# Six-rotor camera drone, 800 mm class

**Who and why**
- Film crews and surveyors who fly their own gimbal and camera.
- Sold through specialist dealers, who stock the spares and want few kinds of them.
- Crews travel by car and must change a damaged arm on site.

**Targets**
- 800 mm between opposite motors; payload 2.5 kg.
- At most 5 kg ready to fly, without payload.
- 16 minutes' hover with full payload on one pack.
- Full thrust at least 1.6 times the loaded weight.
- A damaged arm is changed by hand, without tools. Packed, the aircraft fits a 600 × 500 × 600 mm case, and anything carried beside it is at most 600 mm long.
- Stands on a 20° slope.
- On landing, one side may take the whole weight, with half as much dragging along the ground.

**Must fit**
- Gimbals that clamp on two level 12 mm tubes, 155 mm apart, with 250 mm free below the tubes.
- Six-cell pack: 22.2 V, 10 Ah, 165 × 64 × 56 mm, 1.4 kg.
- Propeller seat: 4 mm pilot, two M3 screws 12 mm apart.
- The dealers' autopilot set. Its inertial unit is 31 × 40 × 28 mm, its controller 51 × 38 × 15 mm. The GPS and compass puck stays 150 mm from conductors that carry motor current, and takes a 5 N push by hand.

**Environment**
- Outdoors, dust and damp grass. Not flown in rain.

**Volume and price**
- 2,000 a year.
- Dealer's shelf price about €1,500 with motors and propellers, without autopilot, pack or gimbal.

**Our shop**
- We mould plastics and machine small metal parts. We can't lay up or press carbon laminate, though we can buy tube.
- Tooling money is short: one tool should serve as many places as it can.

**Design reasoning**

## What the aircraft must lift

I design for 4.25 kg ready to fly. With 2.5 kg of payload that is 6.75 kg, or 66.2 N, so each rotor hovers at 11.0 N. The thrust target asks for 17.7 N each.

Six rotors on an 800 mm circle stand 400 mm apart. The axes lean 8° inward, which costs 1 % of lift and brings the propellers' centres to 398 mm. Propellers of 15 in (381 mm) leave at least 16.8 mm between tips. At 16 in (406 mm) they would overlap.

Two 15 × 4 in propeller moulds, one for each hand, let alternate rotors turn opposite ways, so their torques cancel. Carbon blades would be stiffer, but we can't press them and the price won't carry them. Ours are glass-filled nylon.

## Motor torque and current

A direct-drive outrunner with a 41 × 14 mm stator and 320 rpm/V runs at 7,100 rpm unloaded on 22.2 V. I expect the propeller to hold it to 6,300 rpm and to lift 21 N there, still to be tested. Hover then needs 6,300 × √(11.0/21) = 4,560 rpm.

Hover power is put at 720 W, or 120 W a motor. Even if nothing were lost, that is 120/478 rad/s = 0.25 N m, against 0.30 lasting. At full thrust the same bound gives 0.25 × 21/11.0 = 0.48 N m, which is just the motor's peak.

Two 624 bearings carry the shaft. A clip under the lower one takes the thrust, and a wave washer preloads both with 10 N. The propeller is screwed to the bell, so drive torque doesn't pass through the shaft.

From a full pack a motor can take 20 A for a moment. That is above the 16 A of its peak rating, so before release the speed controller must be made to hold it to 16 A, and its heating at full throttle is to be tested. Its speed controller is rated 30 A and its arm connector 40 A. Six motors at 20 A, the gimbal's 3 A and the autopilot's 1 A make 124 A, so the battery plug is a 150 A type.

## Arms that come off

Folding arms would stay attached. Folded down, though, an arm with its propeller in line reaches 467 mm below the frame's edge, while the frame stands 320 mm above the ground. With the GPS mast that makes about 650 mm, too tall for the case. A broken arm would also need tools and a soldering iron. So the arms plug in and bring their wires with them.

The root slides between the two frame plates into a U-shaped socket, and a keyed connector closes as it goes home. Full thrust bends the joint with 21 N × 283 mm = 5.9 N m. Pads on the root's top and underside take this over 17 mm, so the inner pair bears 350 N. That is about 19 MPa on two pads of 5 × 1.8 mm. The root's flanks taper by 2° a side and seat on crush ribs. Pads and ribs are each 0.04 mm too tight, to stop rocking.

A sprung rocker locks the arm. Its hook stands 2.15 mm deep in the root's cover, and 15° of travel lifts it 3.0 mm. The spring's 4.3 N acts 7.4 mm from the pivot and the thumb 25 mm from it, so opening starts at 1.3 N. The lean helps: thrust pushes each arm inward with 21 × sin 8° = 2.9 N.

## One mould for six places

A bought carbon tube, 16 × 1 mm, would bend only 2 mm under full thrust: 21 × 281³/(3 × 60,000 × 1,330). It needs a root, a motor pod and a grip bonded on, 12,000 times a year. A single arm in PA6-GF30 has all of these, and one mould serves all six positions. A complete spare must still have its motor's direction and propeller matched to its place, so dealers stock two kinds of arm. All six arms come off for packing, and one of the wrong hand could throw the aircraft into a spin at take-off. So a key on the root's cover and one under the lock block bar it. With the right arm they lie on opposite sides. With a wrong one they meet 6.2 mm short of home, while the connector's contacts are still apart. Small inserts in the moulds of cover and block set the side, and the arm's own mould stays the same for all six.

The arm is a hollow spine, 9.4 mm wide, with a lattice on each side. The wires lie in the spine, and a welded trough closes it into a box. At the finger grip, the spine's most stressed section, full thrust gives 21 × 235 = 4.9 N m over about 420 mm³, or 12 MPa. Closing the box makes the spine over twenty times stiffer in twist than the open channel. I estimate 4 N/mm at the motor, so about 5 mm of bend at full thrust, to be tested.

The core forms the lattice from below, so the openings narrow upward with 0.6° of draft.

## A frame that is also the wiring

Aluminium plates would need a loom to every arm. So both plates are circuit boards, 25 mm apart. The bottom one has heavy copper and feeds the arms. The top one carries the throttle signals.

The inertial unit is taller than the gap and stands up into the rear window. The controller, power unit and status light are taped between the plates, with the receiver underneath. A 4 mm carbon mast holds the GPS puck 155 mm above the top plate, and so 182 mm above the power plate.

## Gear, rails and battery

Upright legs under the brackets would stand 121 mm from the centre. With the centre of mass taken, to be safe, as high as the top plate, 349 mm, they tip at 19°. Splayed by 16.5°, the skids stand 415 mm apart and the angle is 30°.

The legs are bought 25 × 23 mm carbon tubes. With the whole weight on one and the drag pulling it outward, 66 N × 76 mm + 33 N × 268 mm = 13.9 N m at the bracket's lower edge, over 435 mm³, gives 32 MPa. Thin steel stays brace each leg fore and aft to the payload rail.

The rails are 12 mm carbon tubes. Under half the payload, 70 mm ahead of its jaw, a rail sees 12.3 × 70/88 = 10 MPa. The battery hangs crosswise under a tray behind the gimbal, against 8 mm of foam, held by two straps.

## How the pieces are made

- **Sockets, locks, covers, clamps, brackets and tees:** moulded in PA6-GF30. The same bracket, turned round, serves both sides.
- **Motor base, bell, cap, spacers, mast stub and seat:** turned aluminium.
- **Flux ring and motor shaft:** turned steel, the shaft hardened and ground.
- **Motor plate:** stamped, since 12,000 a year pay for a die.
- **Battery tray and mast foot:** laser-cut, and the tray's edges bent, with no tool to buy.
- **Buffers, rail caps and mast sleeve:** moulded rubber.
- **Stators, magnets, bearings, connectors, tubes and autopilot:** bought.

## Wires, assembly and service

Two 16 AWG wires and a thin signal pair run from each arm's plug to a varnished speed controller in the pod. The pod's cover has open vents, so the varnish must keep the damp off.

The motor is built first and screwed to its plate with the controller beneath. The spine cover is welded on and the harness drawn through. Motor and plate go on from above, and the leads are soldered from below before the pod is closed.

On the frame, sockets, spacers, leg brackets and autopilot go on the bottom plate, then the top plate. Rails, tray and gear follow, then arms, propellers and battery. Each throttle lead unplugs through a window, so the top plate lifts off with nothing unsoldered. Four screws open a pod.

## Check against the brief

- **Motor diagonal:** met, 800 mm.
- **Payload, 2.5 kg:** to be tested in flight. Hung 70 mm ahead, it leaves the centre of mass about 17 mm ahead of the middle, and each front motor gives about 0.8 N more than in level balance.
- **Mass:** 4.25 kg by design against 5. To be weighed, since a tally of estimates reaches 4.56 kg.
- **Hover, 16 minutes:** missed by the sums, and to be tested. 720 W for 0.27 h takes 194 of the pack's 222 Wh, and gimbal and autopilot at their full 4 A add 89 W, or 24 Wh. At the tallied 4.56 kg the motors take about 770 W, and the total of 232 Wh is more than the pack holds. Would the buyer allow a larger pack within the 5 kg, or a shorter hover?
- **Thrust ratio:** 126/66.2 = 1.9 if the blades lift 21 N. To be tested.
- **Arm change by hand:** met in layout. The pull is to be tested.
- **Case and arm length:** met. The body is 500 × 437 × 514 mm, and an arm with its propeller in line about 502 mm.
- **Slope:** met, 30°.
- **Landing load:** to be tested. The leg tube is ample, at 32 MPa where carbon tube bears several hundred, but the moulded bracket and rail jaw need a drag test.
- **Gimbal tubes:** met ahead of the battery, 12 mm at 155 mm, with 301 mm below them. Farther back the battery hangs into that room.
- **Pack and autopilot set:** met. The pack's 64 mm fit between the tray's foam liners, the 15 mm controller in the 25 mm gap, and the inertial unit's 31 × 40 mm in a window of 34 × 43.5 mm.
- **Propeller seat:** met, with two screws 12 mm apart and a 3.99 mm pilot. The press fit in the bell takes 4.02 mm, too thick for a bore of exactly 4 mm, so above the bell the shaft is ground as thin as in its bearings. Our own propellers' bore is 4.03 mm.
- **GPS distance:** met, over 150 mm. The 5 N push is to be tested.
- **Dust and damp grass:** to be tested. The centre frame and the pods' vents are open, and the motors have only shielded bearings.
- **Volume, 2,000 a year:** the shared moulds and the stamping die are chosen for it. Even at two minutes a shot, one mould makes 12,000 arms in 400 hours.
- **Price:** not costed. Parts, tools and the dealer's margin have to be added up before release. One arm mould, moulded propellers and plates that replace a loom serve it.

These weak spots stay open:

- Nylon blades bend more than carbon ones, and their fatigue life is to be tested.
- Moulding scatter exceeds the 0.04 mm fit, so pads and ribs must be tuned on the first mouldings. That shifts only their mean, so the range of fits, with nylon's swelling in damp, has to be worked out too.
- The arm's twisting frequency is estimated at 100 to 120 Hz, and full throttle is 105 Hz, or 105 × √(20/16) = 117 Hz from a full pack without the 16 A limit. In hover at 7.5 kg, the most that the brief allows, the two blades beat at 2 × 4,560/60 × √(7.5/6.75) = 160 Hz. Resonance could break an arm in flight, so this need is missed. Before release the spine must be stiffened in twist, at some cost in mass, until a test on the first mouldings, run to full throttle, puts it clear above both. From 100 Hz, even to reach 160 takes (160/100)² = 2.6 times the stiffness, so the box's width and walls, and the mass that they add, have still to be worked out. At full throttle the beat rises to as much as 2 × 117 = 234 Hz and could still cross the arm's frequency, so the stress in that crossing needs a sum as well.
- The tee clears the ground by only 2.9 mm, so a hard landing bottoms on it. Larger buffers must lift it clear, unless a drop test shows that it stands the blow.
- Nothing may cut the motors in flight, so their supply has no fuse. A short circuit there could start a fire: its insulation must be settled before release, and the buyer asked about the risk that remains.

The model doesn't yet have the stiffer spine or the 16 A limit.

design.py (build123d, millimetres) builds the pieces and their assembly, and ends with product, the parts list, where each made piece names the folder of its shop programs. Its other words: bodies: what moves as one, the first standing still; joins: how the copies of a body hold; joints: a tree, each at 0 in the pose drawn; stops: copies that meet at the end of a range; springs: their two ends; cables: drawn only; order: each copy with the way it comes from, and how far; show: about six seconds of the product at work; in_place: wound, tied or threaded where it sits; yearly: how many are made in a year; spec: the ratings, loads, sizes and flows of such a product; drives: what moves each axis; tools: tool points with their payload; balances: it walks, flies, swims or balances; tolerances: datums, sizes and fits that matter, by piece. Part 1 of 3:

FILE: design.py
"""800 mm camera hexacopter with plug-in lattice arms. The nose points to -y."""

import math

from build123d import *


DRAFT = 0.6  # degrees, on all mouldings
CORNER_R, RIB_R = 1, 0.5  # inside corners of the mouldings: half a wall where two walls meet, a quarter at the root of a rib or boss

# ---- Centre frame. Heights of frame and arm pieces count from the top plate's upper face, x from the frame's centre.
GEAR_H = 320
PLATE_T, PLATE_GAP = 2, 25
TOP = GEAR_H + 2 * PLATE_T + PLATE_GAP
ROOF, DECK = -PLATE_T, -PLATE_T - PLATE_GAP  # the two faces between which the arms plug in
BEARINGS = (240, 300, 0, 60, 120, 180)  # of arms 1 to 6; odd rotors turn anticlockwise
BLADE_ANGLES = (87, 94, 93, 82, 90, 87)
FLAT_R, SEAT_R, SEAT_HALF = 107, 120, 26
WINDOW_IN, WINDOW_OUT, WINDOW_HALF_IN, WINDOW_HALF_OUT, WINDOW_CORNER = 48, 89, 13.5, 16.5, 4.5
REAR, TAB_BEARING, TAB_R = 90, 330, 122
FIELD_R, FIELD_PITCH, FIELD_HOLE = 116, 2.54, 1
SPACER_R, SPACER_D, SPACER_THREAD = 60, 6, 7
MOUTH_SCREWS, BACK_SCREWS, NOSE_SCREW = [(110, 21), (110, -21)], [(88, 15), (88, -15)], (82, 0)
CLEAR, PILOT = 3.2, 2.3  # holes for M3 and for 2.9 thread-forming screws
SMALL_CLEAR, SMALL_PILOT = 2.7, 2  # the same for 2.5
JUMPER_PADS = [(68, 7), (68, -7)]  # an arm's plus and minus, in the bottom plate
THROTTLE_AT, THROTTLE_PITCH = (68, 15), 1.25  # an arm's JST GH header, under the top plate at a window's edge
PEGS, PEG_D, PEG_HOLE = [(99, 17.8), (99, -17.8)], 2, 2.1  # set each socket's bearing on the bottom plate
POWER_HOLE, SIGNAL_HOLE = 2, 1
CELLS_FULL, ARM_AMPS, ESC_AMPS = 25.2, 20, 30  # volts of a full pack, the most that a motor then takes, and its controller's rating
INLET_AT, INLET_PITCH, INLET_HOLE = (-91, -38), 12, 6.1  # battery plug with 6 mm contacts
OUTLET_BEARING, OUTLET_AT, OUTLET_PITCH = 150, (101, -14), 5  # gimbal's supply
FEED_PADS = [(-86, 43), (-83, 48)]  # power unit's supply

# ---- Arm socket and lock
SOCKET_BACK, SOCKET_FACE, SOCKET_MOUTH, SOCKET_WALL = 86, 89, 119, 2.8
WEDGE, NIP = 2, 0.04  # the root's flanks taper by so many degrees; each rib and pad that it seats on is so much too tight
SEAT_RIBS, SEAT_RIB_W = (DECK + 1.5, ROOF - 5), 3  # heights of the ribs along the socket's walls
SEAT_PADS, SEAT_PAD_Y, SEAT_PAD_W, PAD_RAMP = [(95, 102), (111.5, 119.5)], 14.5, 1.8, 2  # on the root's top and underside, from x to x
PLUG_Z, PLUG_SIZE, SHROUD_SIZE, PLUG_EAR, PLUG_EAR_T = -20.5, (15, 7.4), (18, 10.4), 2, 1.4  # the arm's connector: ears grip a wall from both sides
PLUG_NOSE, PLUG_TAIL, SHROUD_TAIL, FLOAT = 84, 103, 77, 0.3  # both halves float, so that the root's seat carries the arm
POWER_PINS, SIGNAL_PINS = [(4.6, PLUG_Z), (-4.6, PLUG_Z)], [(0.9, PLUG_Z + 2), (-0.9, PLUG_Z + 2)]
BAR_IN, BAR_OUT, BAR_HALF, BLOCK_END, BLOCK_HALF, BLOCK_H, BLOCK_SEAT = 83, 94, 20, 127, 18, 4.4, 2
PIVOT_X, PIVOT_Z, PIN_D, PIN_L = 110, 1, 2, 20
LEVER_W, LEVER_PLAY = 8.8, 0.3
LEVER_KNEE, LEVER_KNEE_T, LEVER_TIP = (121.5, 7.6), 4.2, (135, 12.6)
LEVER_NECK_T = 3.2  # over the spring's seat, where the lever bends if it is lifted by mistake
HOOK_TIP, HOOK_ROOT = (99.2, -4.4), (97.5, -1.2)  # its face is square to the line from the pivot at its tip, so that no pull lifts it out
CATCH_ROOM = 0.3  # between hook and catch with the arm home, so that the hook always drops until the lever's nose lies on the top plate
SPRING_X, SPRING_FLOOR, SPRING_D, SPRING_WIRE, SPRING_COILS = 117.4, 1, 6, 0.55, 3
SPRING_FITTED, SPRING_FREE = 6.4, 9  # 4.3 N shut and 7.8 N open: 1.3 to 2.7 N at the thumb
HAND_Y, BLOCK_KEY, COVER_KEY = 9.5, (124, 126.8), (120.6, 126.6)  # keys, from x to x: on opposite sides with the right arm; with one of the wrong hand they meet 6.2 short of home
KNEE_R = math.dist(LEVER_KNEE, (PIVOT_X, PIVOT_Z))
BRIDGE_X = PIVOT_X + math.sqrt(KNEE_R ** 2 - (BLOCK_H - PIVOT_Z) ** 2) - 0.05  # the knee lands on it
LEVER_TRAVEL = math.degrees(math.asin((LEVER_KNEE[1] - PIVOT_Z) / KNEE_R) - math.asin((BLOCK_H - PIVOT_Z) / KNEE_R))

# ---- Arm
MOTOR_R, LEAN, MOTOR_MID, MOUNT_Z = 400, 8, 18, 31.5
MOUNT_X = MOTOR_R + MOTOR_MID * math.sin(math.radians(LEAN))
MOUNT = Pos(MOUNT_X, 0, MOUNT_Z) * Rot(0, -LEAN, 0)  # the motor's foot
ROOT_END, ROOT_HEEL, ROOT_SEAM, ROOT_HALF, ROOT_WALL, END_WALL, FLOOR_T = 92.5, 128, 146, 16.8, 1.8, 3, 2
RELIEF = 0.25  # round the root, between its ribs and pads
ROOT_TOP, ROOT_BOTTOM, COVER_T = ROOF - RELIEF, DECK + RELIEF, 2.5
COVER_BOSS_Z, COVER_SEAT_Z = -6.6, -4.5
COVER_SCREWS = [(x, s * y) for x, y in ((116, 10), (142, 11)) for s in (1, -1)]
FEET, FOOT_Z, ARM_FOOT_D, BOSS_D = [(144.4, 14.2), (144.4, -14.2)], -32, 4.6, 5.8  # an arm stands on them when it is unplugged
BELLY_X = 372  # the underside is one plane from the heel to here, where it meets the pod's
# x, half width, height of the spine; how far the side rails lie below the spine's top, and above its underside
BEAM = [(146, 16.4, -2.2, 0.1, -2), (166, 16.3, -1.7, 0.4, -1.5), (186, 15.3, -0.2, 3.8, -0.4), (206, 14.3, 1.8, 6.8, 0.7), (226, 13.5, 4.1, 7.8, 1.5),
        (246, 12.9, 6.6, 7.7, 2), (266, 12.5, 9.3, 7.2, 2.3), (286, 12.3, 12.2, 6.8, 2.5), (306, 12.3, 15.2, 6.5, 2.6), (326, 12.4, 18.2, 6.1, 2.6),
        (346, 13, 21.1, 5.4, 2.4), (366, 15.7, 23.5, 2.8, 1), (386, 22.5, 26.1, 0.4, -2)]
SPINE_HALF, CHANNEL_HALF, CHANNEL_START, RIB, SKIN = 4.7, 2.8, 137, 1.6, 2.2
LATTICE_START, LATTICE_PITCH, LATTICE_BAYS = 192, 21, 8
GRIP_X, GRIP_R, GRIP_FLOOR, GRIP_TOP = 165, 10.5, -5.2, 9
MOUTH_ROOF = GRIP_FLOOR - SKIN - 2  # of the channel, where it leaves the root
POD_R, POD_WALL, POD_SCREW_R, POD_BOSS_R = 30.5, 2.1, 27.5, 4.2
MOUNT_T, POD_DEPTH, LID_T, DISH = 2.5, 11.5, 2, 3
DISH_INSIDE, DISH_OUTSIDE = (20.2, 23.5), (21, 24.3)  # radii at the floor and the rim of the pod cover's dish
POD_TOP, POD_BOTTOM = -MOUNT_T, -MOUNT_T - POD_DEPTH
POD_X = (MOUNT * Pos(0, 0, (POD_TOP + POD_BOTTOM) / 2)).position.X
KEEL, KEEL_HALF, KEEL_FLANGE, KEEL_WALL = 4.5, 2.6, 1, 1.9  # the spine's cover is a trough, the arm's lower chord
WELD_DEPTH, WELD_SHEAR, WELD_LEAD, TONGUE_T = 1.2, 0.2, 0.8, 1.2  # shear joint: each tongue is so much too wide for the channel, behind a lead-in
LENS_D, LENS_FLANGE = 16, 19
ESC_R, ESC_T, ESC_BACK, ESC_NOTCH = 26.5, 1.6, POD_TOP - 2.5, 5.8
ESC_SCREWS = [(12.7, 12.7), (-12.7, -12.7)]  # on the board, which hangs face down
ESC_POWER, ESC_SIGNAL = [(-23, -3), (-23, 3)], [(-22.5, -8), (-21.2, -10.4)]
PHASE_R, PHASE_ANGLES, PHASE_HOLE, PAD_T = 18.3, (0, 90, 270), 2, 3
LEAD_D, LEAD_HOLE = 2.6, 4  # 16 AWG, or a phase lead in its sleeve; its hole in the motor's foot and plate
STANDOFF_D = 4.2  # self-clinching, M2.5
SHAFT_ROOM = 9  # in plate and pad, round the shaft's end and its clip

# ---- Motor 4114; heights from its foot
MOTOR_D, FOOT_D, FOOT_T, FOOT_CIRCLE = 46.2, 44, 4, 25  # foot: four M3 on a 25 circle
SHAFT_D, SHAFT_PRESS, SHAFT_FROM, SHAFT_TO = 4, 4.02, -1.8, 39.3
JOURNAL_D = SHAFT_D - 0.01  # g6, oiled: it slides through both bearings, so the wave washer can preload them and the rotor lifts off once its clip is drawn
BEARING_D, BEARING_W, BEARING_Z, BEARING_LAND = 13, 5, (0.2, 15.3), 11.4  # bearing 624
BEARING_SEAT = BEARING_D - 0.01  # N7
CLIP_GROOVE, CLIP_T = 3.2, 0.6  # DIN 6799
CLIP_Z, WASHER_Z, WASHER_H = BEARING_Z[0] - CLIP_T, BEARING_Z[1] + BEARING_W, 0.7  # a wave washer of four turns preloads both bearings against the clip, and may be pressed flat
STATOR_D, STATOR_H, STATOR_BORE, STATOR_Z, SLOTS, POLES, END_TURN = 41, 14, 17, 8, 24, 22, 2.7
STATOR_TOP = STATOR_Z + STATOR_H
SHOULDER_D, SHOULDER_Z = 6, WASHER_Z + WASHER_H  # the shaft's collar: the bell is pressed down onto it
GRUB_D, WAIST_D, WAIST_W = 2.5, 3.6, 2.6  # the grub screw's tip stands in a waist of the shaft
AIR_GAP, RING_FROM, RING_TO = 0.3, 6, 23.5
RING_BORE, RING_SEAT, RING_SEAT_DEPTH = 43.6, 44.6, 1.7  # behind the magnets, and on the bell's spigot
BELL_UNDER, BELL_TOP, HUB_D, HUB_TOP, GRUB_Z = 25.6, 27.5, 19, 32, 29.7
VENTS, VENT_IN, VENT_OUT, SPOKE_W, VENT_CORNER = 6, 11.5, 20, 3.4, 2.2
PROP_SCREWS = 12  # propeller seat: 4 mm pilot, two M3 at 12
CAP_D, CAP_T, CAP_SINK, CAP_BORE = 25, 3.5, 1.7, 4.2

# ---- Propeller 15 x 4 in
PROP_D, PROP_PITCH, PROP_HUB_T, PROP_HUB_HALF, PROP_NECK, PROP_BORE = 381, 102, 4, 17, 14, JOURNAL_D + 0.04  # above the bell the shaft is as thin as its journal, for bores of exactly 4
# radius, leading edge, trailing edge, thickness, share of the full pitch
BLADE = [(17, 7, -7, 4, 0), (29, 7.4, -7.4, 3.7, 0.3), (41, 9.2, -9.4, 3.3, 0.75), (53, 12.6, -12.8, 2.9, 1.05), (65, 15, -15.4, 2.7, 1.2),
         (78, 15.6, -16.2, 2.5, 1.2), (92, 15.6, -15.9, 2.3, 1.1), (108, 15.3, -15, 2.1, 1.05), (125, 14.7, -13.8, 2, 1), (142, 13.7, -12.4, 1.8, 1),
         (158, 12.3, -10.9, 1.6, 1), (172, 10.4, -9.4, 1.5, 1), (183, 7.9, -8.2, 1.4, 1), (PROP_D / 2, 4.8, -7.3, 1.3, 1)]
CAMBER = 0.06  # of the chord
FOIL = [(0.05, 0.6), (0.15, 0.9), (0.33, 1), (0.66, 0.76), (1, 0)]  # along the chord, from behind the round nose: share of the greatest thickness
TRAIL_T = 0.5  # the land of a moulded trailing edge

# ---- Landing gear; the leg's own heights count along it from the skid's axis
TRACK, SKID_L, SKID_D, SPLAY = 415, 500, 10, 16.5
BUFFER_D, BUFFER_L, BUFFER_END, RUBBER_GRIP = 22, 32, 6, 0.45
LEG = Pos(TRACK / 2, 0, BUFFER_D / 2) * Rot(0, -SPLAY, 0)
SLEEVE_D, SLEEVE_WALL, SLEEVE_L = 13, 1.4, 200
SLIP, LEAD_IN = 0.1, 0.6  # of each clamp's bore on its tube, until its screw draws it shut
LEG_D, LEG_FROM, LEG_TO, LEG_WALL = 25, 24, 304, 2.5
KEY_W, KEY_DEPTH, KEY_BOSS = 3, 6, 18.5  # a notch in each end of the leg sets the skid parallel to the rail
KEY_Z = LEG_TO - KEY_DEPTH + 2
TEE_TOP, TEE_HALF, TEE_D, TEE_LIFT = 46, 20, 18, 0.9  # its barrel lies high on the sleeve, to clear the ground
SOCKET_BLEND = 1.5  # of the leg's socket into the bracket's flange
BRACKET_FROM, FLANGE_T, WEB_T, JAW_HALF = 268, 3.5, 3.2, 11.5
FLANGE_IN = JUMPER_PADS[0][0] + 7  # the flange ends short of the solder joints
COLLAR_AT, COLLAR_H, EAR_HALF, EAR_R, SLIT = 198, 9, 4, 19, 1.6
RAIL_D, RAIL_L, RAIL_SPACING, RAIL_Z, RAIL_CAP = 12, 482, 155, 307.5, 5  # payload rails: 12 mm tubes, 155 apart
RAIL_IN_LEG = (LEG.inverse() * Pos(RAIL_SPACING / 2, 0, RAIL_Z)).position
CLAMP_W, CLAMP_WALL, CLAMP_REACH, CLAMP_POST, CLAMP_BOSS = 9, 2.5, 12, 9.5, 9
JAW_X = RAIL_SPACING / 2 - CLAMP_REACH  # of the upright screws in the rails' jaws and the tray's clamps
LINK_W, LINK_L, LINK_THREAD, STAY_Y, LUG_Y, STAY_WIRE = 6, 17, 8, 141, 6, 2.7
STAY_X = RAIL_IN_LEG.X + CLAMP_POST + LINK_W / 2
STAY_RUN, STAY_RISE = STAY_Y - LUG_Y, RAIL_IN_LEG.Z - CLAMP_REACH - COLLAR_AT
STAY_SPAN = math.hypot(STAY_RUN, STAY_RISE)
STAY_L = round(STAY_SPAN - 2 * (LINK_L - LINK_THREAD))

# ---- Battery and autopilot
TRAY_T, TRAY_Y, TRAY_HALF, CUSHION_T = 1.5, 42, (72, 33.5), 8
LIP_HALF, LIP_H, LIP_R, LINER_T = 58, 15, 1.5, 3  # the tray's turned-down edges and their foam, between which the pack lies
TRAY_CLAMPS = TRAY_Y - JAW_HALF - CLAMP_W / 2  # the front pair stops against the rails' jaws
TRAY_Z = RAIL_Z - CLAMP_POST - TRAY_T
BATTERY, STRAP_X, STRAP_W, STRAP_T = (165, 64, 56), 40, 20, 1.2
BATTERY_TOP = TRAY_Z - CUSHION_T
MAST_Y, MAST_D, PUCK_D, PUCK_T, PUCK_TOP = 12, 4, 50, 10, 165
CROSS_L, CROSS_W, CROSS_T, CROSS_SLOT = 42, 11, 2, 13.5
STUB_D, STUB_H, STUB_BORE, STUB_THREAD, STUB_CHAMFER = 9, 20, 10, 5.5, 0.5
SEAT_D, SEAT_H, SEAT_BORE, MAST_BORE = 22, 12, 9, MAST_D + 0.1
MAST_FROM, MAST_TO = CROSS_T + STUB_H - STUB_BORE, PUCK_TOP - PUCK_T - SEAT_H + SEAT_BORE
WRAP_D, WRAP_H, WRAP_OFFSET, GPS_LEAD = 14, 24, 1.8, 3
IMU, CONTROLLER, POWER_UNIT, RECEIVER, LIGHT = (31, 40, 28), (51, 38, 15), (27, 40, 10), (30, 20, 10), (24, 13, 12)
IMU_AT, CONTROLLER_AT, POWER_UNIT_R, RECEIVER_AT, LIGHT_AT = (0, 68), (0, -14), 70, (0, 78), (0, 100)
HOLDER, HOLDER_Y, AERIAL_L, AERIAL_SPREAD, AERIAL_RAKE = (22, 9, 8), 101.5, 75, 45, 30  # two aerials hang in a V under the tail

ON_BASE = (Align.CENTER, Align.CENTER, Align.MIN)
HANGING = (Align.CENTER, Align.CENTER, Align.MAX)


# ================================================================ sketches and measures that several pieces share

def polar(r, angle):
    return r * math.cos(math.radians(angle)), r * math.sin(math.radians(angle))


def turned_by(point, angle):
    x, y = point
    c, s = polar(1, angle)
    return x * c - y * s, x * s + y * c


def round_all(points):
    """The points of one arm's seat, at all six."""
    return [turned_by(p, bearing) for bearing in BEARINGS for p in points]


def anticlockwise(points):
    area = sum(a[0] * b[1] - b[0] * a[1] for a, b in zip(points, [*points[1:], points[0]]))
    return points if area > 0 else points[::-1]


def mirrored(half):
    """A closed outline from its half on the +y side."""
    return anticlockwise([*half, *[(x, -y) for x, y in reversed(half) if y]])


def outline(plane, points, corner=0):
    with BuildSketch(plane) as sketch:
        Polygon(*anticlockwise(points), align=None)
        if corner:
            fillet(sketch.vertices(), corner)
    return sketch.sketch


def discs(plane, points, d):
    with BuildSketch(plane) as sketch:
        with Locations(*points):
            Circle(d / 2)
    return sketch.sketch


def level(z):
    return Plane.XY.offset(z)


def across(x):
    return Plane.YZ.offset(x)


def taper(length):
    return length * math.tan(math.radians(DRAFT))


def beam(x):
    """The beam's row at x."""
    a, b = next(((a, b) for a, b in zip(BEAM, BEAM[1:]) if x <= b[0]), BEAM[-2:])
    return [u + (v - u) * (x - a[0]) / (b[0] - a[0]) for u, v in zip(a[1:], b[1:])]


def flank(x):
    """The root's half width at its underside: a wedge as far as the socket's mouth."""
    return ROOT_HALF - max(SOCKET_MOUTH - x, 0) * math.tan(math.radians(WEDGE))


def pod_plane(x, height):
    """The height at x of a plane square to the motor's axis."""
    return MOUNT_Z + height / math.cos(math.radians(LEAN)) + (x - MOUNT_X) * math.tan(math.radians(LEAN))


def belly(x):
    """The height of the arm's underside."""
    if x >= BELLY_X:
        return pod_plane(x, POD_BOTTOM)
    return ROOT_BOTTOM + (pod_plane(BELLY_X, POD_BOTTOM) - ROOT_BOTTOM) * max(x - ROOT_HEEL, 0) / (BELLY_X - ROOT_HEEL)


POD_SCREWS = [polar(POD_SCREW_R, 45 + 90 * k) for k in range(4)]
FOOT_SCREWS = [polar(FOOT_CIRCLE / 2, 45 + 90 * k) for k in range(4)]
LEAD_HOLES = [polar(PHASE_R, angle) for angle in PHASE_ANGLES]
STANDOFFS = [(x, -y) for x, y in ESC_SCREWS]
THROTTLE_SIDES = [1, -1] * 3  # two arms' headers face each of three windows
FIELD = [((row - 1) * FIELD_PITCH, (column - 3.5) * FIELD_PITCH) for row in range(3) for column in range(8)]
TEST_ROW = [(-2.7 * FIELD_PITCH, (column - 2.5) * FIELD_PITCH) for column in range(6)]
INLET_PINS = [(INLET_AT[0], INLET_AT[1] + s * INLET_PITCH / 2) for s in (1, -1)]
OUTLET_PINS = [turned_by((OUTLET_AT[0], OUTLET_AT[1] + s * OUTLET_PITCH / 2), OUTLET_BEARING) for s in (1, -1)]
MAST_SCREWS = [(0, MAST_Y + s * CROSS_SLOT) for s in (1, -1)]
TOP_HOLES = [*round_all([*MOUTH_SCREWS, *BACK_SCREWS, NOSE_SCREW, (SPACER_R, 0)]), (0, MAST_Y), *MAST_SCREWS]
BOTTOM_HOLES = round_all([*MOUTH_SCREWS, *BACK_SCREWS, (SPACER_R, 0)])


def on_tab(points):
    return [turned_by((FIELD_R + x, y), TAB_BEARING) for x, y in points]


# ================================================================ centre frame

def plate_outline(top):
    """A hexagon with a seat at each corner and a window in each side, but none at the rear of the bottom plate."""
    heel = (FLAT_R - SEAT_HALF / 2) / math.cos(math.radians(30))
    seat = [(heel, -SEAT_HALF), (SEAT_R - 6, -SEAT_HALF), (SEAT_R, 7 - SEAT_HALF), (SEAT_R, SEAT_HALF - 7), (SEAT_R - 6, SEAT_HALF), (heel, SEAT_HALF)]
    corners = [turned_by(p, 60 * k) for k in range(6) for p in seat]
    if top:
        corners += [turned_by(p, TAB_BEARING) for p in ((FLAT_R, -25), (TAB_R, -15), (TAB_R, 15), (FLAT_R, 25))]
    window = mirrored([(WINDOW_IN, WINDOW_HALF_IN), (WINDOW_OUT, WINDOW_HALF_OUT)])
    pointed = mirrored([(WINDOW_IN - 8, 0), (WINDOW_IN - 2, WINDOW_HALF_OUT + 0.5), (WINDOW_OUT + 0.5, WINDOW_HALF_OUT + 0.5)])
    with BuildSketch() as plate:
        add(outline(Plane.XY, corners, 3))
        with PolarLocations(0, 5, REAR + 60, 300):
            add(outline(Plane.XY, window, WINDOW_CORNER), mode=Mode.SUBTRACT)
        if top:
            add(outline(Plane.XY, pointed, 3), rotation=REAR, mode=Mode.SUBTRACT)
            with PolarLocations(PIVOT_X - 4.8, 6):  # the lock's hook goes through
                RectangleRounded(17.4, LEVER_W + 1, 1, mode=Mode.SUBTRACT)
    return plate.sketch


def make_top_plate():
    with BuildPart() as plate:
        extrude(plate_outline(top=True), PLATE_T)
        extrude(discs(Plane.XY, TOP_HOLES, CLEAR), PLATE_T, mode=Mode.SUBTRACT)
        extrude(discs(Plane.XY, on_tab(FIELD + TEST_ROW), FIELD_HOLE), PLATE_T, mode=Mode.SUBTRACT)
    return plate.part


def make_bottom_plate():
    with BuildPart() as plate:
        extrude(plate_outline(top=False), PLATE_T)
        extrude(discs(Plane.XY, BOTTOM_HOLES, CLEAR), PLATE_T, mode=Mode.SUBTRACT)
        extrude(discs(Plane.XY, round_all(JUMPER_PADS) + FEED_PADS + OUTLET_PINS, POWER_HOLE), PLATE_T, mode=Mode.SUBTRACT)
        extrude(discs(Plane.XY, INLET_PINS, INLET_HOLE), PLATE_T, mode=Mode.SUBTRACT)
        extrude(discs(Plane.XY, round_all(PEGS), PEG_HOLE), PLATE_T, mode=Mode.SUBTRACT)
    return plate.part


def make_plate_spacer():
    with BuildPart() as spacer:
        Cylinder(SPACER_D / 2, PLATE_GAP, align=ON_BASE)
        chamfer(spacer.edges().filter_by(GeomType.CIRCLE), 0.3)
        for end in (level(PLATE_GAP), -Plane.XY):
            with Locations(end):
                Hole(1.5, SPACER_THREAD)
                Hole(1.25, SPACER_THREAD + 2)
    return spacer.part


def socket_plan(gap):
    """Two stops, walls that follow the root's wedge at that gap, a flared mouth."""
    ears, mouth = SHROUD_SIZE[0] / 2 + PLUG_EAR + FLOAT, SOCKET_MOUTH - 1.5
    return mirrored([(SOCKET_FACE, ears), (ROOT_END, ears + 0.2), (ROOT_END, flank(ROOT_END) + gap), (mouth, flank(mouth) + gap), (SOCKET_MOUTH + 1, ROOT_HALF + 1.4)])


def socket_room():
    """The room for the arm's root, whose draft it shares, and the notch for the connector. Two crush ribs stand in it on each side."""
    with BuildPart() as room:
        extrude(outline(level(DECK), socket_plan(RELIEF)), PLATE_GAP, taper=DRAFT)
        with Locations(*[(ROOT_END, 0, z) for z in SEAT_RIBS]):
            Box(2 * SOCKET_MOUTH, 3 * ROOT_HALF, SEAT_RIB_W, mode=Mode.SUBTRACT)
        extrude(outline(level(DECK), socket_plan(-NIP)), PLATE_GAP, taper=DRAFT)
        half, top, start = SHROUD_SIZE[0] / 2 + FLOAT, PLUG_Z + SHROUD_SIZE[1] / 2 + FLOAT, SOCKET_FACE + 0.5
        extrude(outline(across(start), [(-half, DECK - 1), (half, DECK - 1), (half, top), (-half, top)]), SHROUD_TAIL - start, taper=DRAFT)
    return room.part


def make_arm_socket():
    outer = lambda x: (x, flank(x) + RELIEF + SOCKET_WALL)
    with BuildPart() as socket:
        with BuildSketch(level(DECK)) as plan:
            Polygon(*mirrored([(SOCKET_BACK, BACK_SCREWS[0][1]), outer(ROOT_END - 1), outer(SOCKET_MOUTH)]), align=None)
            with Locations(*MOUTH_SCREWS, *BACK_SCREWS, NOSE_SCREW):
                Circle(3.5)
            with Locations((NOSE_SCREW[0] + 3, 0)):
                Rectangle(6, 2.4)
        extrude(amount=PLATE_GAP, taper=DRAFT)
        add(socket_room(), mode=Mode.SUBTRACT)
        extrude(discs(level(DECK), MOUTH_SCREWS + BACK_SCREWS, PILOT + 0.1), PLATE_GAP / 2, taper=DRAFT, mode=Mode.SUBTRACT)
        extrude(discs(level(ROOF), MOUTH_SCREWS + BACK_SCREWS, PILOT + 0.1), -PLATE_GAP / 2, taper=DRAFT, mode=Mode.SUBTRACT)
        extrude(discs(level(ROOF), [NOSE_SCREW], PILOT + 0.1), -10.5, taper=DRAFT, mode=Mode.SUBTRACT)
        extrude(discs(level(DECK), PEGS, PEG_D), 0.3 - PLATE_T)
        chamfer(socket.edges().group_by(Axis.Z)[0], 0.4)
    return socket.part


def block_pockets():
    """Coring and the pin's groove under the lock block."""
    with BuildPart() as pockets:
        with BuildSketch():
            with Locations(*[(x, y) for x in (PIVOT_X - 8.6, PIVOT_X + 8.2) for y in (11.2, -11.2)]):
                RectangleRounded(11, 8.6, 1.5)
        extrude(amount=BLOCK_H - 2, taper=2)
        with Locations((PIVOT_X, 0)):
            Box(PIN_D + 0.1, 2 * BAR_HALF, PIN_D + 0.1, align=ON_BASE)
    return pockets.part


def hand_key(side, span, width, z):
    """The plan of a key. One under the lock block and one on the root's cover bar an arm of the wrong hand."""
    (start, end), low, high = span, side * HAND_Y - width / 2, side * HAND_Y + width / 2
    return outline(level(z), [(start, low), (end, low), (end, high), (start, high)])


def handed_block(hand):
    """hand 1 takes an arm whose rotor turns anticlockwise."""
    slot = LEVER_W + 2 * LEVER_PLAY
    plan = mirrored([(BAR_IN, BAR_HALF), (BAR_OUT, BAR_HALF), (BAR_OUT + 3, BLOCK_HALF), (BLOCK_END - 5, BLOCK_HALF), (BLOCK_END, BLOCK_HALF - 4)])
    with BuildPart() as block:
        extrude(outline(Plane.XY, plan, 3), BLOCK_H, taper=3)
        chamfer(block.faces().sort_by(Axis.Z)[-1].edges(), 0.6)
        with BuildSketch():  # the lever's slot, with a bridge that stops the lever
            with Locations(((BAR_OUT + BRIDGE_X - 0.1) / 2, 0)):
                RectangleRounded(BRIDGE_X - 0.1 - BAR_OUT, slot, 0.5)
            with Locations((BLOCK_END + 1.4, 0)):
                RectangleRounded(6, slot, 0.5)
            with Locations(NOSE_SCREW):
                Circle(3.2)
        extrude(amount=BLOCK_H, taper=-1, mode=Mode.SUBTRACT)
        with Locations((SPRING_X + 1, 0)):  # the spring's floor and spigot
            Box(9.4, slot + 1, SPRING_FLOOR, align=ON_BASE)
        extrude(discs(level(SPRING_FLOOR), [(SPRING_X, 0)], SPRING_D - 2 * SPRING_WIRE - 0.4), 1.4, taper=15)
        with BuildSketch(level(BLOCK_H)):  # seam between the bar and the fork
            with Locations((BAR_OUT + 1.2, 0)):
                Rectangle(1, 2 * BAR_HALF + 2)
        extrude(amount=-0.6, mode=Mode.SUBTRACT)
        with Locations(*[(x, y, BLOCK_H) for x, y in BACK_SCREWS]):
            CounterBoreHole(CLEAR / 2, 3, BLOCK_H - BLOCK_SEAT)
        add(block_pockets(), mode=Mode.SUBTRACT)
        extrude(hand_key(hand, BLOCK_KEY, 5, 1), ROOT_TOP + 0.35 - 1, taper=DRAFT)
    return block.part


def make_lock_block_ccw():
    return handed_block(1)


def make_lock_block_cw():
    return handed_block(-1)


def make_lock_lever():
    """A rocker: the thumb presses its outer end, and the hook lifts out of the arm's cover."""
    (tip_x, tip_z), seat = LEVER_TIP, SPRING_FLOOR + SPRING_FITTED
    side = [(BAR_OUT + 0.5, 0), (HOOK_ROOT[0] - 0.4, 0), HOOK_ROOT, HOOK_TIP, (HOOK_TIP[0] + 1, HOOK_TIP[1]), (104.2, -0.6), (PIVOT_X, -0.6),
            (PIVOT_X + 2.6, 2), (SPRING_X - 3.3, seat), (SPRING_X + 3.2, seat), LEVER_KNEE, LEVER_TIP, (tip_x + 0.2, tip_z + 1.4),
            (tip_x - 1, tip_z + 2.3), (LEVER_KNEE[0], LEVER_KNEE[1] + LEVER_KNEE_T), (PIVOT_X + 2, seat + LEVER_NECK_T), (PIVOT_X - 3, 2.8), (BAR_OUT + 0.5, 2.8)]
    with BuildPart() as lever:
        with BuildSketch(Plane.XZ):
            Polygon(*anticlockwise(side), align=None)
            with Locations((PIVOT_X, PIVOT_Z)):
                Circle(2.7)
        extrude(amount=LEVER_W / 2, both=True, taper=DRAFT)
        extrude(discs(Plane.XZ, [(PIVOT_X, PIVOT_Z)], PIN_D - 0.02), LEVER_W, both=True, mode=Mode.SUBTRACT)
        with Locations((SPRING_X, 0, seat + 0.2)):  # spigot in the spring
            Cone(1.6, 2.1, 1.6, align=HANGING)
    return lever.part


def make_lock_spring():
    with BuildPart() as spring:
        Cylinder(SPRING_D / 2, SPRING_FITTED, align=ON_BASE)
        Hole(SPRING_D / 2 - SPRING_WIRE)
    return spring.part


# ================================================================ arm

def lattice_cells():
    """The openings on the +y side, each by the centre lines of the ribs round it."""
    spine, broad = SPINE_HALF - RIB / 2, SPINE_HALF + 0.8
    rail = lambda x: (x, beam(x)[0] - RIB / 2 - 0.1)
    node = lambda k: (LATTICE_START + k * LATTICE_PITCH, spine if k else broad)
    peak = lambda k: rail(LATTICE_START + (k + 0.5) * LATTICE_PITCH)
    last = LATTICE_BAYS
    return [[(ROOT_SEAM + 1, spine), (GRIP_X - 9.6, spine), (GRIP_X - 6.6, 8), rail(GRIP_X - 11), rail(ROOT_SEAM + 1)],
            [(GRIP_X - 6.6, 8), (GRIP_X, 10.4), rail(GRIP_X), rail(GRIP_X - 11)],
            [(GRIP_X, 10.4), (GRIP_X + 6.6, 8), rail(GRIP_X + 13), rail(GRIP_X)],
            [(GRIP_X + 8.6, broad), node(0), rail(GRIP_X + 13), (GRIP_X + 6.6, 8)],
            [node(0), peak(0), rail(GRIP_X + 13)],
            *[[node(k), node(k + 1), peak(k)] for k in range(last)],
            *[[node(k), peak(k), peak(k - 1)] for k in range(1, last)],
            [node(last), rail(366), peak(last - 1)],
            [node(last), (POD_X - POD_R + 0.4, spine), (POD_X - POD_R + 4.8, 17), rail(366)]]


def opening(cell):
    """It narrows upward, since the core forms it."""
    floor = level(belly(cell[0][0]) - 4)
    with BuildPart() as window:
        with BuildSketch(floor) as sketch:
            Polygon(*anticlockwise(cell), align=None)
            offset(amount=0.1 - RIB / 2, kind=Kind.INTERSECTION)
            fillet(sketch.vertices(), 0.8)
        extrude(amount=29)
        draft(window.faces().sort_by(Axis.Z)[1:-1], floor, DRAFT)
    return window.part


def beam_section(x, half, top, fall, rise):
    low, edge = belly(x) + rise, top - fall
    side = [(SPINE_HALF, belly(x) - 0.5), (half + taper(edge - low), low), (half, edge), (SPINE_HALF, top)]
    return outline(across(x), side + [(-y, z) for y, z in reversed(side)])


def channel_section(x, top):
    side = [(CHANNEL_HALF - taper(z - belly(x)), z) for z in (belly(x) - 3, top)]
    return outline(across(x), side + [(-y, z) for y, z in reversed(side)])


def channel():
    """The harness lies in the spine. The roof steps down under the grip."""
    grip_room, end = GRIP_FLOOR - SKIN, POD_X - POD_R + 4
    steps = [(ROOT_SEAM + 2, MOUTH_ROOF), (ROOT_SEAM + 2.2, -4.4), (GRIP_X - GRIP_R - 0.2, -4.4), (GRIP_X - GRIP_R, grip_room), (GRIP_X + GRIP_R, grip_room)]
    rise = [(x, beam(x)[1] - SKIN) for x in (GRIP_X + GRIP_R + 0.2, 206, 246, end)]
    with BuildPart() as room:
        with BuildSketch(Plane.XZ) as side:
            Polygon(*anticlockwise([(CHANNEL_START, MOUTH_ROOF), *steps, *rise, *[(x, belly(x) - 2) for x in (end, CHANNEL_START)]]), align=None)
            fillet(side.vertices().filter_by_position(Axis.X, ROOT_SEAM, LATTICE_START), CORNER_R + 0.2)
            fillet(side.vertices().filter_by_position(Axis.X, LATTICE_START, BELLY_X), 100)
        extrude(amount=SPINE_HALF, both=True)
        run = Vector(BELLY_X - ROOT_HEEL, 0, belly(BELLY_X) - ROOT_BOTTOM)
        extrude(channel_section(ROOT_HEEL, ROOF), end - CHANNEL_START + 20, run, mode=Mode.INTERSECT)
        along = room.edges().filter_by_position(Axis.X, CHANNEL_START + 1, BELLY_X)
        fillet([edge for edge in along if abs(edge.center().Y) > CORNER_R and edge.center().Z > belly(edge.center().X)], CORNER_R)
    return room.part


def underside():
    """All that lies below the arm, seen from the side."""
    far = POD_X + 60
    return outline(Plane.XZ, [(40, ROOT_BOTTOM), *[(x, belly(x)) for x in (ROOT_HEEL, BELLY_X, far)], (far, -70), (40, -70)])


def root_room():
    """The compartment under the root cover."""
    rim, inner = ROOT_TOP - COVER_T, lambda x: (x, flank(x) - taper(PLATE_GAP) - ROOT_WALL)
    with BuildPart() as cheeks:  # the spine's walls run on into it
        extrude(outline(level(ROOT_BOTTOM), mirrored([(ROOT_HEEL, SPINE_HALF), (ROOT_SEAM + 1, SPINE_HALF)])), PLATE_GAP, taper=DRAFT)
        extrude(over_cheeks(0), ROOT_HALF, both=True, mode=Mode.SUBTRACT)
    with BuildPart() as room:
        extrude(outline(level(rim), mirrored([inner(ROOT_END + END_WALL), inner(ROOT_SEAM - 0.3)]), CORNER_R + 0.2), -PLATE_GAP)
        draft(room.faces().sort_by(Axis.Z)[1:-1], level(rim), -DRAFT)
        extrude(Pos(0, 0, FLOOR_T) * underside(), 30, both=True, mode=Mode.SUBTRACT)
        fillet(room.edges(Select.NEW), ROOT_WALL / 2)
        add(cheeks.part, mode=Mode.SUBTRACT)
        fillet([edge for edge in room.edges(Select.NEW) if abs(edge.center().Y) > CHANNEL_HALF], RIB_R)
    return room.part


def cover_boss(x, y):
    """Stands on the compartment's floor, and a rib ties it to the wall."""
    with BuildPart() as boss:
        extrude(discs(level(COVER_BOSS_Z), [(x, y)], BOSS_D - 0.4), -PLATE_GAP)
        draft(boss.faces().filter_by(GeomType.CYLINDER), level(COVER_BOSS_Z), DRAFT)
        with BuildPart() as floor:
            with Locations((x, y, ROOT_BOTTOM)):
                Box(BOSS_D + 1.2, BOSS_D + 1.2, PLATE_GAP, align=ON_BASE)
            extrude(Pos(0, 0, FLOOR_T) * underside(), 30, both=True, mode=Mode.INTERSECT)
        fillet(boss.edges(Select.NEW).sort_by(Axis.Z)[-1], RIB_R)
        with BuildSketch(level(COVER_BOSS_Z)):
            with Locations((x, math.copysign(13.6, y))):
                Rectangle(1.5, 4)
        extrude(amount=-PLATE_GAP, taper=-DRAFT)
        extrude(Pos(0, 0, FLOOR_T / 2) * underside(), 30, both=True, mode=Mode.SUBTRACT)
    return boss.part


def over_cheeks(lift):
    """All that lies above the slope on which the spine's channel opens into the root, seen from the side."""
    toe, head = (CHANNEL_START - 2, belly(CHANNEL_START) + lift), (ROOT_SEAM, MOUTH_ROOF - 0.5 + lift)
    return outline(Plane.XZ, [(ROOT_END, toe[1] - 5), (toe[0], toe[1] - 5), toe, head, (head[0], 5), (ROOT_END, 5)])


def seat_pads(face, way):
    """Four pads on the root's underside (way -1) or its cover (1), each behind a ramp; they wedge it between the plates."""
    crest = face + way * (RELIEF + NIP)
    with BuildPart() as pads:
        for start, end in SEAT_PADS:
            side = [(start, face - way * 0.5), (start, face), (start + PAD_RAMP, crest), (end, crest), (end + 0.5, face), (end + 0.5, face - way * 0.5)]
            for y in (SEAT_PAD_Y, -SEAT_PAD_Y):
                extrude(outline(Plane.XZ.offset(y), side), SEAT_PAD_W / 2, both=True)
    return pads.part


def pod_bosses():
    return [((MOUNT * Pos(x, y, (POD_TOP + POD_BOTTOM) / 2)).position.X, y) for x, y in POD_SCREWS]


def make_arm():
    rim = ROOT_TOP - COVER_T
    pod_screws, pod_floor = pod_bosses(), level(belly(POD_X - POD_R) - 1)
    with BuildPart() as arm:
        # root: a wedge with lead-ins
        root = mirrored([(ROOT_END, flank(ROOT_END) - 1), *[(x, flank(x)) for x in (ROOT_END + 2, SOCKET_MOUTH, ROOT_SEAM + 0.5)]])
        extrude(outline(level(ROOT_BOTTOM), root), rim - ROOT_BOTTOM, taper=DRAFT)
        extrude(outline(Plane.XZ, [(ROOT_END - 1, ROOT_BOTTOM + 1.2), (ROOT_END - 1, ROOT_BOTTOM - 1), (ROOT_END + 4.5, ROOT_BOTTOM - 1)]), 20, both=True, mode=Mode.SUBTRACT)
        # pod: a ring with four bosses, square to the motor's axis
        with BuildSketch(pod_floor):
            with Locations((POD_X, 0)):
                Circle(POD_R)
            with Locations(*pod_screws):
                Circle(POD_BOSS_R)
        extrude(amount=25, taper=DRAFT)
        with Locations(MOUNT * Pos(0, 0, POD_TOP)):
            Box(3 * POD_R, 3 * POD_R, 20, align=ON_BASE, mode=Mode.SUBTRACT)
        # beam
        loft([beam_section(*row) for row in BEAM])
        extrude(underside(), 40, both=True, mode=Mode.SUBTRACT)
        add(root_room(), mode=Mode.SUBTRACT)
        add(seat_pads(ROOT_BOTTOM, -1))
        extrude(discs(level(FOOT_Z), FEET, ARM_FOOT_D), belly(ROOT_SEAM) + 1 - FOOT_Z, taper=-DRAFT)
        # bosses for the cover
        for x, y in COVER_SCREWS:
            add(cover_boss(x, y))
            extrude(discs(level(COVER_BOSS_Z), [(x, y)], SMALL_PILOT + 0.1), -10, taper=DRAFT, mode=Mode.SUBTRACT)
            extrude(discs(level(COVER_BOSS_Z - 10), [(x, y)], SMALL_PILOT + 0.3), -20, taper=-DRAFT, mode=Mode.SUBTRACT)
        # the plug drops into a notch in the end wall
        half, sill = PLUG_SIZE[0] / 2 + FLOAT, PLUG_Z - PLUG_SIZE[1] / 2 - FLOAT
        extrude(outline(across(ROOT_END - 1), [(-half, sill), (half, sill), (half + taper(-sill), 0), (-half - taper(-sill), 0)]), END_WALL + 2, mode=Mode.SUBTRACT)
        # the pod's room, and slots that pass the leaning screws but draw with the mould
        with BuildSketch(pod_floor) as pod_room:
            with Locations((POD_X, 0)):
                Circle(POD_R - POD_WALL)
            with Locations(*pod_screws):
                Circle(POD_BOSS_R - 0.3, mode=Mode.SUBTRACT)
            fillet(pod_room.vertices(), CORNER_R + 0.2)
        extrude(amount=25, taper=DRAFT, mode=Mode.SUBTRACT)
        for x, y in pod_screws:
            with BuildSketch(level(belly(x) - 1)):
                with Locations((x, y)):
                    SlotOverall(4.8, 3.1)
            extrude(amount=POD_DEPTH + 2, taper=DRAFT, mode=Mode.SUBTRACT)
        # finger grip: a sunk ring with a curved fin
        add(grip_well(), mode=Mode.SUBTRACT)
        add(grip_fin())
        add(grip_coring(), mode=Mode.SUBTRACT)
        add(channel(), mode=Mode.SUBTRACT)
        windows = [opening(cell) for cell in lattice_cells()]
        add(windows + [window.mirror(Plane.XZ) for window in windows], mode=Mode.SUBTRACT)
    return arm.part


def grip_well():
    with BuildPart() as well:
        with Locations((GRIP_X, 0, GRIP_FLOOR)):
            Cone(GRIP_R - RIB, GRIP_R - RIB + 0.2, 6, align=ON_BASE)
        fillet(well.edges().sort_by(Axis.Z)[0], RIB / 2)
    return well.part


def grip_coring():
    """A pocket from below on each side of the spine."""
    floor = belly(GRIP_X) - 4
    with BuildPart() as pockets:
        with BuildSketch(level(floor)) as plan:
            with Locations((GRIP_X, 0)):
                Circle(GRIP_R - RIB)
                Rectangle(2 * GRIP_R, 2 * SPINE_HALF, mode=Mode.SUBTRACT)
            fillet(plan.vertices(), CORNER_R)
        extrude(amount=GRIP_FLOOR - SKIN - floor, taper=DRAFT)
        fillet(pockets.edges().group_by(Axis.Z)[-1], RIB_R)
    return pockets.part


def grip_fin():
    with BuildPart() as fin:
        with BuildSketch(level(GRIP_FLOOR - 0.5)):
            with Locations((GRIP_X - 11, 0)):
                Circle(15)
                Circle(12.4, mode=Mode.SUBTRACT)
            with Locations((GRIP_X + 3, 0)):
                Rectangle(10, 2 * GRIP_R - 2.4, mode=Mode.INTERSECT)
        extrude(amount=GRIP_TOP - GRIP_FLOOR + 0.5, taper=1)
        extrude(outline(across(GRIP_X), [(-GRIP_R - 2, -20), (GRIP_R + 2, -20), (GRIP_R - 1, GRIP_TOP - 6), (GRIP_R - 4, GRIP_TOP - 0.2), (4 - GRIP_R, GRIP_TOP - 0.2), (1 - GRIP_R, GRIP_TOP - 6)], 2),
                10, both=True, mode=Mode.INTERSECT)
        with BuildPart() as gusset:
            extrude(outline(level(GRIP_FLOOR - 0.5), mirrored([(GRIP_X + 3, 1), (GRIP_X + GRIP_R - 1, 1)])), GRIP_TOP - GRIP_FLOOR - 2, taper=1)
            extrude(outline(Plane.XZ, [(GRIP_X + 3, GRIP_TOP - 2), (GRIP_X + GRIP_R, GRIP_FLOOR + 2), (GRIP_X + GRIP_R, GRIP_TOP)]), 2, both=True, mode=Mode.SUBTRACT)
        fillet(fin.edges().filter_by(GeomType.PARABOLA), RIB / 2)
        extrude(discs(level(GRIP_FLOOR), [(GRIP_X, 0)], 2 * GRIP_R + 2), -0.5)  # the well's floor
        fillet(fin.faces().filter_by(Plane.XY).sort_by(Axis.Z)[1].inner_wires()[0].edges(), RIB_R)
    return fin.part


def handed_cover(hand):
    under, edge = ROOT_TOP - COVER_T, lambda x: (x, flank(x) - taper(PLATE_GAP))
    slope = (HOOK_TIP[0] - HOOK_ROOT[0]) / (HOOK_TIP[1] - HOOK_ROOT[1])
    catch = lambda z: (HOOK_TIP[0] - CATCH_ROOM + slope * (z - HOOK_TIP[1]), z)
    with BuildPart() as cover:
        extrude(outline(level(under), mirrored([(ROOT_END + 0.3, edge(ROOT_END)[1] - 1), *map(edge, (ROOT_END + 2, SOCKET_MOUTH, ROOT_SEAM - 0.2))])), COVER_T, taper=2)
        extrude(outline(Plane.XZ, [(ROOT_END - 1, ROOT_TOP - 1.4), (ROOT_END + 3, ROOT_TOP + 1), (ROOT_END - 1, ROOT_TOP + 1)]), ROOT_HALF, both=True, mode=Mode.SUBTRACT)  # lead-in
        extrude(discs(level(under), COVER_SCREWS, 7.2), COVER_BOSS_Z - under, taper=2)
        with Locations(*[(x, y, ROOT_TOP) for x, y in COVER_SCREWS]):
            CounterBoreHole(SMALL_CLEAR / 2, 2.55, ROOT_TOP - COVER_SEAT_Z)
        add(seat_pads(ROOT_TOP, 1))
        # the window that the lock's hook drops into
        extrude(outline(Plane.XZ, [catch(under - 1), (102.5, under - 1), (105.5, ROOT_TOP + 1), catch(ROOT_TOP + 1)]), LEVER_W / 2 + 0.8, both=True, mode=Mode.SUBTRACT)
        # a tongue fills the notch above the plug
        half = PLUG_SIZE[0] / 2 + FLOAT + 0.1
        extrude(outline(level(under), mirrored([(ROOT_END + 0.6, half), (ROOT_END + END_WALL, half)])), PLUG_Z + PLUG_SIZE[1] / 2 + FLOAT - under, taper=DRAFT)
        extrude(hand_key(-hand, COVER_KEY, 2, ROOT_TOP - 1), 0.6 - ROOT_TOP, taper=DRAFT)  # its top stays 0.4 under the lock block
    return cover.part


def make_root_cover_ccw():
    return handed_cover(1)


def make_root_cover_cw():
    return handed_cover(-1)


STRIP_START, STRIP_END = CHANNEL_START - 2, BELLY_X - 0.4


def under_spine(x, side):
    """A section from its half on the +y side, with heights from the arm's underside."""
    return outline(across(x), [(y, belly(x) + z) for y, z in side + [(-y, z) for y, z in reversed(side)]])

def make_spine_cover():
    """Closes the spine into a box: the arm then gives 1 mm for 4 N at the motor, and 1 rad for 45 N m of twist.
    Its two tongues melt into the channel's walls, until its flanges lie on the arm."""
    keel = lambda depth: [(SPINE_HALF, 0), (SPINE_HALF, -KEEL_FLANGE), (KEEL_HALF, -depth)]
    top, bead = WELD_DEPTH + WELD_LEAD, CHANNEL_HALF + WELD_SHEAR
    tongue = [(CHANNEL_HALF - 0.2, top), (CHANNEL_HALF - 0.1, WELD_DEPTH + 0.3), (bead, WELD_DEPTH), (bead, -0.5)]
    trough = [(CHANNEL_HALF - TONGUE_T + 0.1, top + 1), (1.1, KEEL_WALL - KEEL)]
    with BuildPart() as strip:
        loft([under_spine(x, keel(depth)) for x, depth in ((STRIP_START, 2), (CHANNEL_START + 2, KEEL), (STRIP_END, KEEL))], ruled=True)
        loft([under_spine(x, tongue) for x in (CHANNEL_START + 0.3, STRIP_END - 0.5)])
        loft([under_spine(x, trough) for x in (CHANNEL_START + 2.3, STRIP_END - 2.3)], mode=Mode.SUBTRACT)
    return strip.part


def pod_outline(z):
    with BuildSketch(level(z)) as sketch:
        Circle(POD_R - 0.5)
        with Locations(*POD_SCREWS):
            Circle(POD_BOSS_R - 0.1)
        fillet(sketch.vertices(), 3)
    return sketch.sketch


def make_motor_plate():
    """Carries the motor above and the speed controller below, and spreads the controller's heat."""
    with BuildPart() as plate:
        extrude(pod_outline(0), -MOUNT_T)
        for points, d in ((POD_SCREWS, 2.5), (FOOT_SCREWS, CLEAR), (LEAD_HOLES, LEAD_HOLE), (STANDOFFS, STANDOFF_D), ([(0, 0)], SHAFT_ROOM)):
            extrude(discs(Plane.XY, points, d), -MOUNT_T, mode=Mode.SUBTRACT)
    return plate.part


def make_pod_cover():
    floor = POD_BOTTOM - DISH
    with BuildPart() as cover:
        extrude(pod_outline(POD_BOTTOM), -LID_T, taper=3)
        with Locations((0, 0, POD_BOTTOM - LID_T)):
            Cone(*DISH_OUTSIDE, DISH, align=HANGING)
        with Locations((0, 0, POD_BOTTOM)):
            Cone(*DISH_INSIDE, DISH, align=HANGING, mode=Mode.SUBTRACT)
        rims = cover.faces().filter_by(GeomType.CONE).edges().filter_by(GeomType.CIRCLE)
        for radii, r in (((DISH_INSIDE[0], DISH_OUTSIDE[1]), CORNER_R), ((DISH_OUTSIDE[0], DISH_INSIDE[1]), CORNER_R + LID_T)):  # the wall stays even round both bends
            fillet([rim for rim in rims if round(rim.radius, 1) in radii], r)
        extrude(discs(level(POD_BOTTOM), POD_SCREWS, SMALL_CLEAR), -LID_T, mode=Mode.SUBTRACT)
        with BuildSketch(level(floor)):  # lens and vents
            Circle(LENS_D / 2)
            for angle in (0, 90, 180, 270):
                with PolarLocations(15.5, 3, angle - 18, 54):
                    SlotOverall(7, 2)
        extrude(amount=-LID_T, mode=Mode.SUBTRACT)
    return cover.part


def make_pod_lens():
    r, flange = LENS_D / 2 - 0.1, LENS_FLANGE / 2
    with BuildPart() as lens:
        with BuildSketch(Plane.XZ):
            with BuildLine():
                Polyline((r, -LID_T), (r, 0), (flange, 0), (flange, 1.2), (r - 1.3, 1.2), (r - 1.5, -1.3))
                TangentArc((0, -2.8), (r - 1.5, -1.3), tangent=(1, 0))
                Line((0, -2.8), (0, -4.4))
                TangentArc((0, -4.4), (r, -LID_T), tangent=(1, 0))
            make_face()
        revolve(axis=Axis.Z)
    return lens.part


def esc_outline():
    with BuildSketch() as sketch:
        Circle(ESC_R)
        with Locations(*POD_SCREWS):
            Circle(ESC_NOTCH, mode=Mode.SUBTRACT)
        fillet(sketch.vertices(), 1)
    return sketch.sketch


def make_speed_controller():
    with BuildPart() as board:
        extrude(esc_outline(), ESC_T)
        for points, d in ((ESC_SCREWS, SMALL_CLEAR), (ESC_POWER, POWER_HOLE), (ESC_SIGNAL, SIGNAL_HOLE), (LEAD_HOLES, PHASE_HOLE)):
            extrude(discs(Plane.XY, points, d), ESC_T, mode=Mode.SUBTRACT)
    return board.part


def pad_outline():
    """A head behind each half bridge, on spokes that pass between the motor's screws."""
    with BuildSketch() as sketch:
        Circle(SHAFT_ROOM / 2 + 4)
        for angle in PHASE_ANGLES:
            with PolarLocations(8, 1, angle):
                Rectangle(16, 9)
            with PolarLocations(PHASE_R, 1, angle):
                Rectangle(9.6, 19)
        fillet(sketch.vertices(), 1)
        Circle(SHAFT_ROOM / 2, mode=Mode.SUBTRACT)
    return sketch.sketch


def make_thermal_pad():  # squeezed by a sixth between plate and board, it also seals the three leads and the shaft's hole against rain
    with BuildPart() as pad:
        extrude(pad_outline(), PAD_T)
        extrude(discs(Plane.XY, LEAD_HOLES, LEAD_D), PAD_T, mode=Mode.SUBTRACT)
    return pad.part


# ================================================================ motor and propeller

def base_profile():
    tube, seat, land = STATOR_BORE / 2 - 0.015, BEARING_SEAT / 2, BEARING_LAND / 2
    low, high = BEARING_Z[0] + BEARING_W, BEARING_Z[1]
    outside = [(FOOT_D / 2 - 0.3, 0), (FOOT_D / 2, 0.3), (FOOT_D / 2, 2), (FOOT_CIRCLE / 2 + 3, FOOT_T), (10, FOOT_T), (10, STATOR_Z), (tube, STATOR_Z), (tube, STATOR_TOP - 0.5), (tube - 0.5, STATOR_TOP)]
    inside = [(seat + 0.3, STATOR_TOP), (seat, STATOR_TOP - 0.3), (seat, high), (land, high), (land, low), (seat, low), (seat, 0.3), (seat + 0.3, 0)]
    return outside, inside


def make_motor_base():
    outside, inside = base_profile()
    with BuildPart() as base:
        revolve(outline(Plane.XZ, outside + inside), Axis.Z)
        extrude(discs(Plane.XY, FOOT_SCREWS, 3), FOOT_T, mode=Mode.SUBTRACT)
        extrude(discs(Plane.XY, LEAD_HOLES, LEAD_HOLE), FOOT_T, mode=Mode.SUBTRACT)
    return base.part


def bell_profile():
    rim, spigot = MOTOR_D / 2, RING_SEAT / 2 - 0.015
    above = [(HUB_D / 2 - 0.3, HUB_TOP), (HUB_D / 2, HUB_TOP - 0.3), (HUB_D / 2, BELL_TOP), (rim - 1.8, BELL_TOP), (rim, BELL_TOP - 1.8), (rim, RING_TO)]
    lip = [(spigot, RING_TO), (spigot, STATOR_TOP + 0.4), (spigot - 0.3, STATOR_TOP + 0.1), (spigot - 1.3, STATOR_TOP + 0.1)]
    below = [(spigot - 1.3, BELL_UNDER), (3.2, BELL_UNDER), (3.2, STATOR_TOP)]
    return above, lip, below


def vent_outline():
    with BuildSketch() as vent:
        Circle(VENT_OUT)
        Circle(VENT_IN, mode=Mode.SUBTRACT)
        apex = SPOKE_W / 2 / math.sin(math.pi / VENTS)
        far_x, far_y = polar(2 * VENT_OUT, 180 / VENTS)
        Polygon((apex, 0), (apex + far_x, -far_y), (apex + far_x, far_y), align=None, mode=Mode.INTERSECT)
        fillet(vent.vertices(), VENT_CORNER)
    return vent.sketch


def make_rotor_bell():
    above, lip, below = bell_profile()
    bore = SHAFT_D / 2
    with BuildPart() as bell:
        revolve(outline(Plane.XZ, [*above, *lip, *below, (bore + 0.3, STATOR_TOP), (bore, STATOR_TOP + 0.3), (bore, HUB_TOP - 0.3), (bore + 0.3, HUB_TOP)]), Axis.Z)
        with BuildSketch(level(BELL_UNDER)):
            with PolarLocations(0, VENTS, 180 / VENTS):
                add(vent_outline())
        extrude(amount=BELL_TOP - BELL_UNDER, mode=Mode.SUBTRACT)
        extrude(discs(level(BELL_UNDER), [(PROP_SCREWS / 2, 0), (-PROP_SCREWS / 2, 0)], 3), HUB_TOP, mode=Mode.SUBTRACT)
        extrude(discs(Plane.XZ, [(0, GRUB_Z)], GRUB_D), HUB_D, mode=Mode.SUBTRACT)  # grub screw
    return bell.part


def make_flux_ring():
    with BuildPart() as ring:
        extrude(discs(level(RING_FROM), [(0, 0)], MOTOR_D), RING_TO - RING_FROM)
        with Locations(level(RING_TO)):
            CounterBoreHole(RING_BORE / 2, RING_SEAT / 2, RING_SEAT_DEPTH)
    return ring.part


def make_motor_shaft():
    r, head = JOURNAL_D / 2, SHAFT_PRESS / 2
    with BuildPart() as shaft:
        revolve(outline(Plane.XZ, [(0, SHAFT_FROM), (r - 0.3, SHAFT_FROM), (r, SHAFT_FROM + 0.3), (r, SHOULDER_Z), (SHOULDER_D / 2, SHOULDER_Z), (SHOULDER_D / 2, STATOR_TOP),
                                   (head, STATOR_TOP), (head, HUB_TOP - 0.6), (r, HUB_TOP - 0.3), (r, SHAFT_TO - 0.3), (r - 0.3, SHAFT_TO), (0, SHAFT_TO)]), Axis.Z)
        for d, low, width in ((CLIP_GROOVE, CLIP_Z, CLIP_T + 0.05), (WAIST_D, GRUB_Z - WAIST_W / 2, WAIST_W)):
            revolve(outline(Plane.XZ, [(d / 2, low), (SHAFT_D, low), (SHAFT_D, low + width), (d / 2, low + width)]), Axis.Z, mode=Mode.SUBTRACT)
    return shaft.part


def make_stator_core():
    with BuildPart() as core:
        with BuildSketch(level(STATOR_Z)):
            Circle(STATOR_D / 2)
            Circle(STATOR_D / 2 - 0.9, mode=Mode.SUBTRACT)
            with PolarLocations(STATOR_D / 2, SLOTS, 180 / SLOTS):
                Rectangle(3, 1.2, mode=Mode.SUBTRACT)
            with PolarLocations(15.7, SLOTS):
                Rectangle(8.6, 1.6)
            Circle(12)
            Circle(STATOR_BORE / 2, mode=Mode.SUBTRACT)
        extrude(amount=STATOR_H)
    return core.part


def make_stator_winding():
    middle, tall = STATOR_Z + STATOR_H / 2, STATOR_H + 2 * END_TURN
    with BuildPart() as coil:
        for r, width, height in ((12.2, 2.5, tall - 1), (19.3, 3.7, tall)):
            with BuildSketch(across(r)):
                with Locations((0, middle)):
                    SlotOverall(height, width, rotation=90)
        loft()
        with Locations((15, 0, middle)):
            Box(12, 1.6, STATOR_H, mode=Mode.SUBTRACT)
    with BuildPart() as winding:
        with PolarLocations(0, SLOTS):
            add(coil.part)
        revolve(outline(Plane.XZ, [(11, STATOR_Z - 1.4), (12.8, STATOR_Z - 1.4), (12.8, STATOR_Z - 0.2), (11, STATOR_Z - 0.2)]), Axis.Z)  # links between the coils
    return winding.part
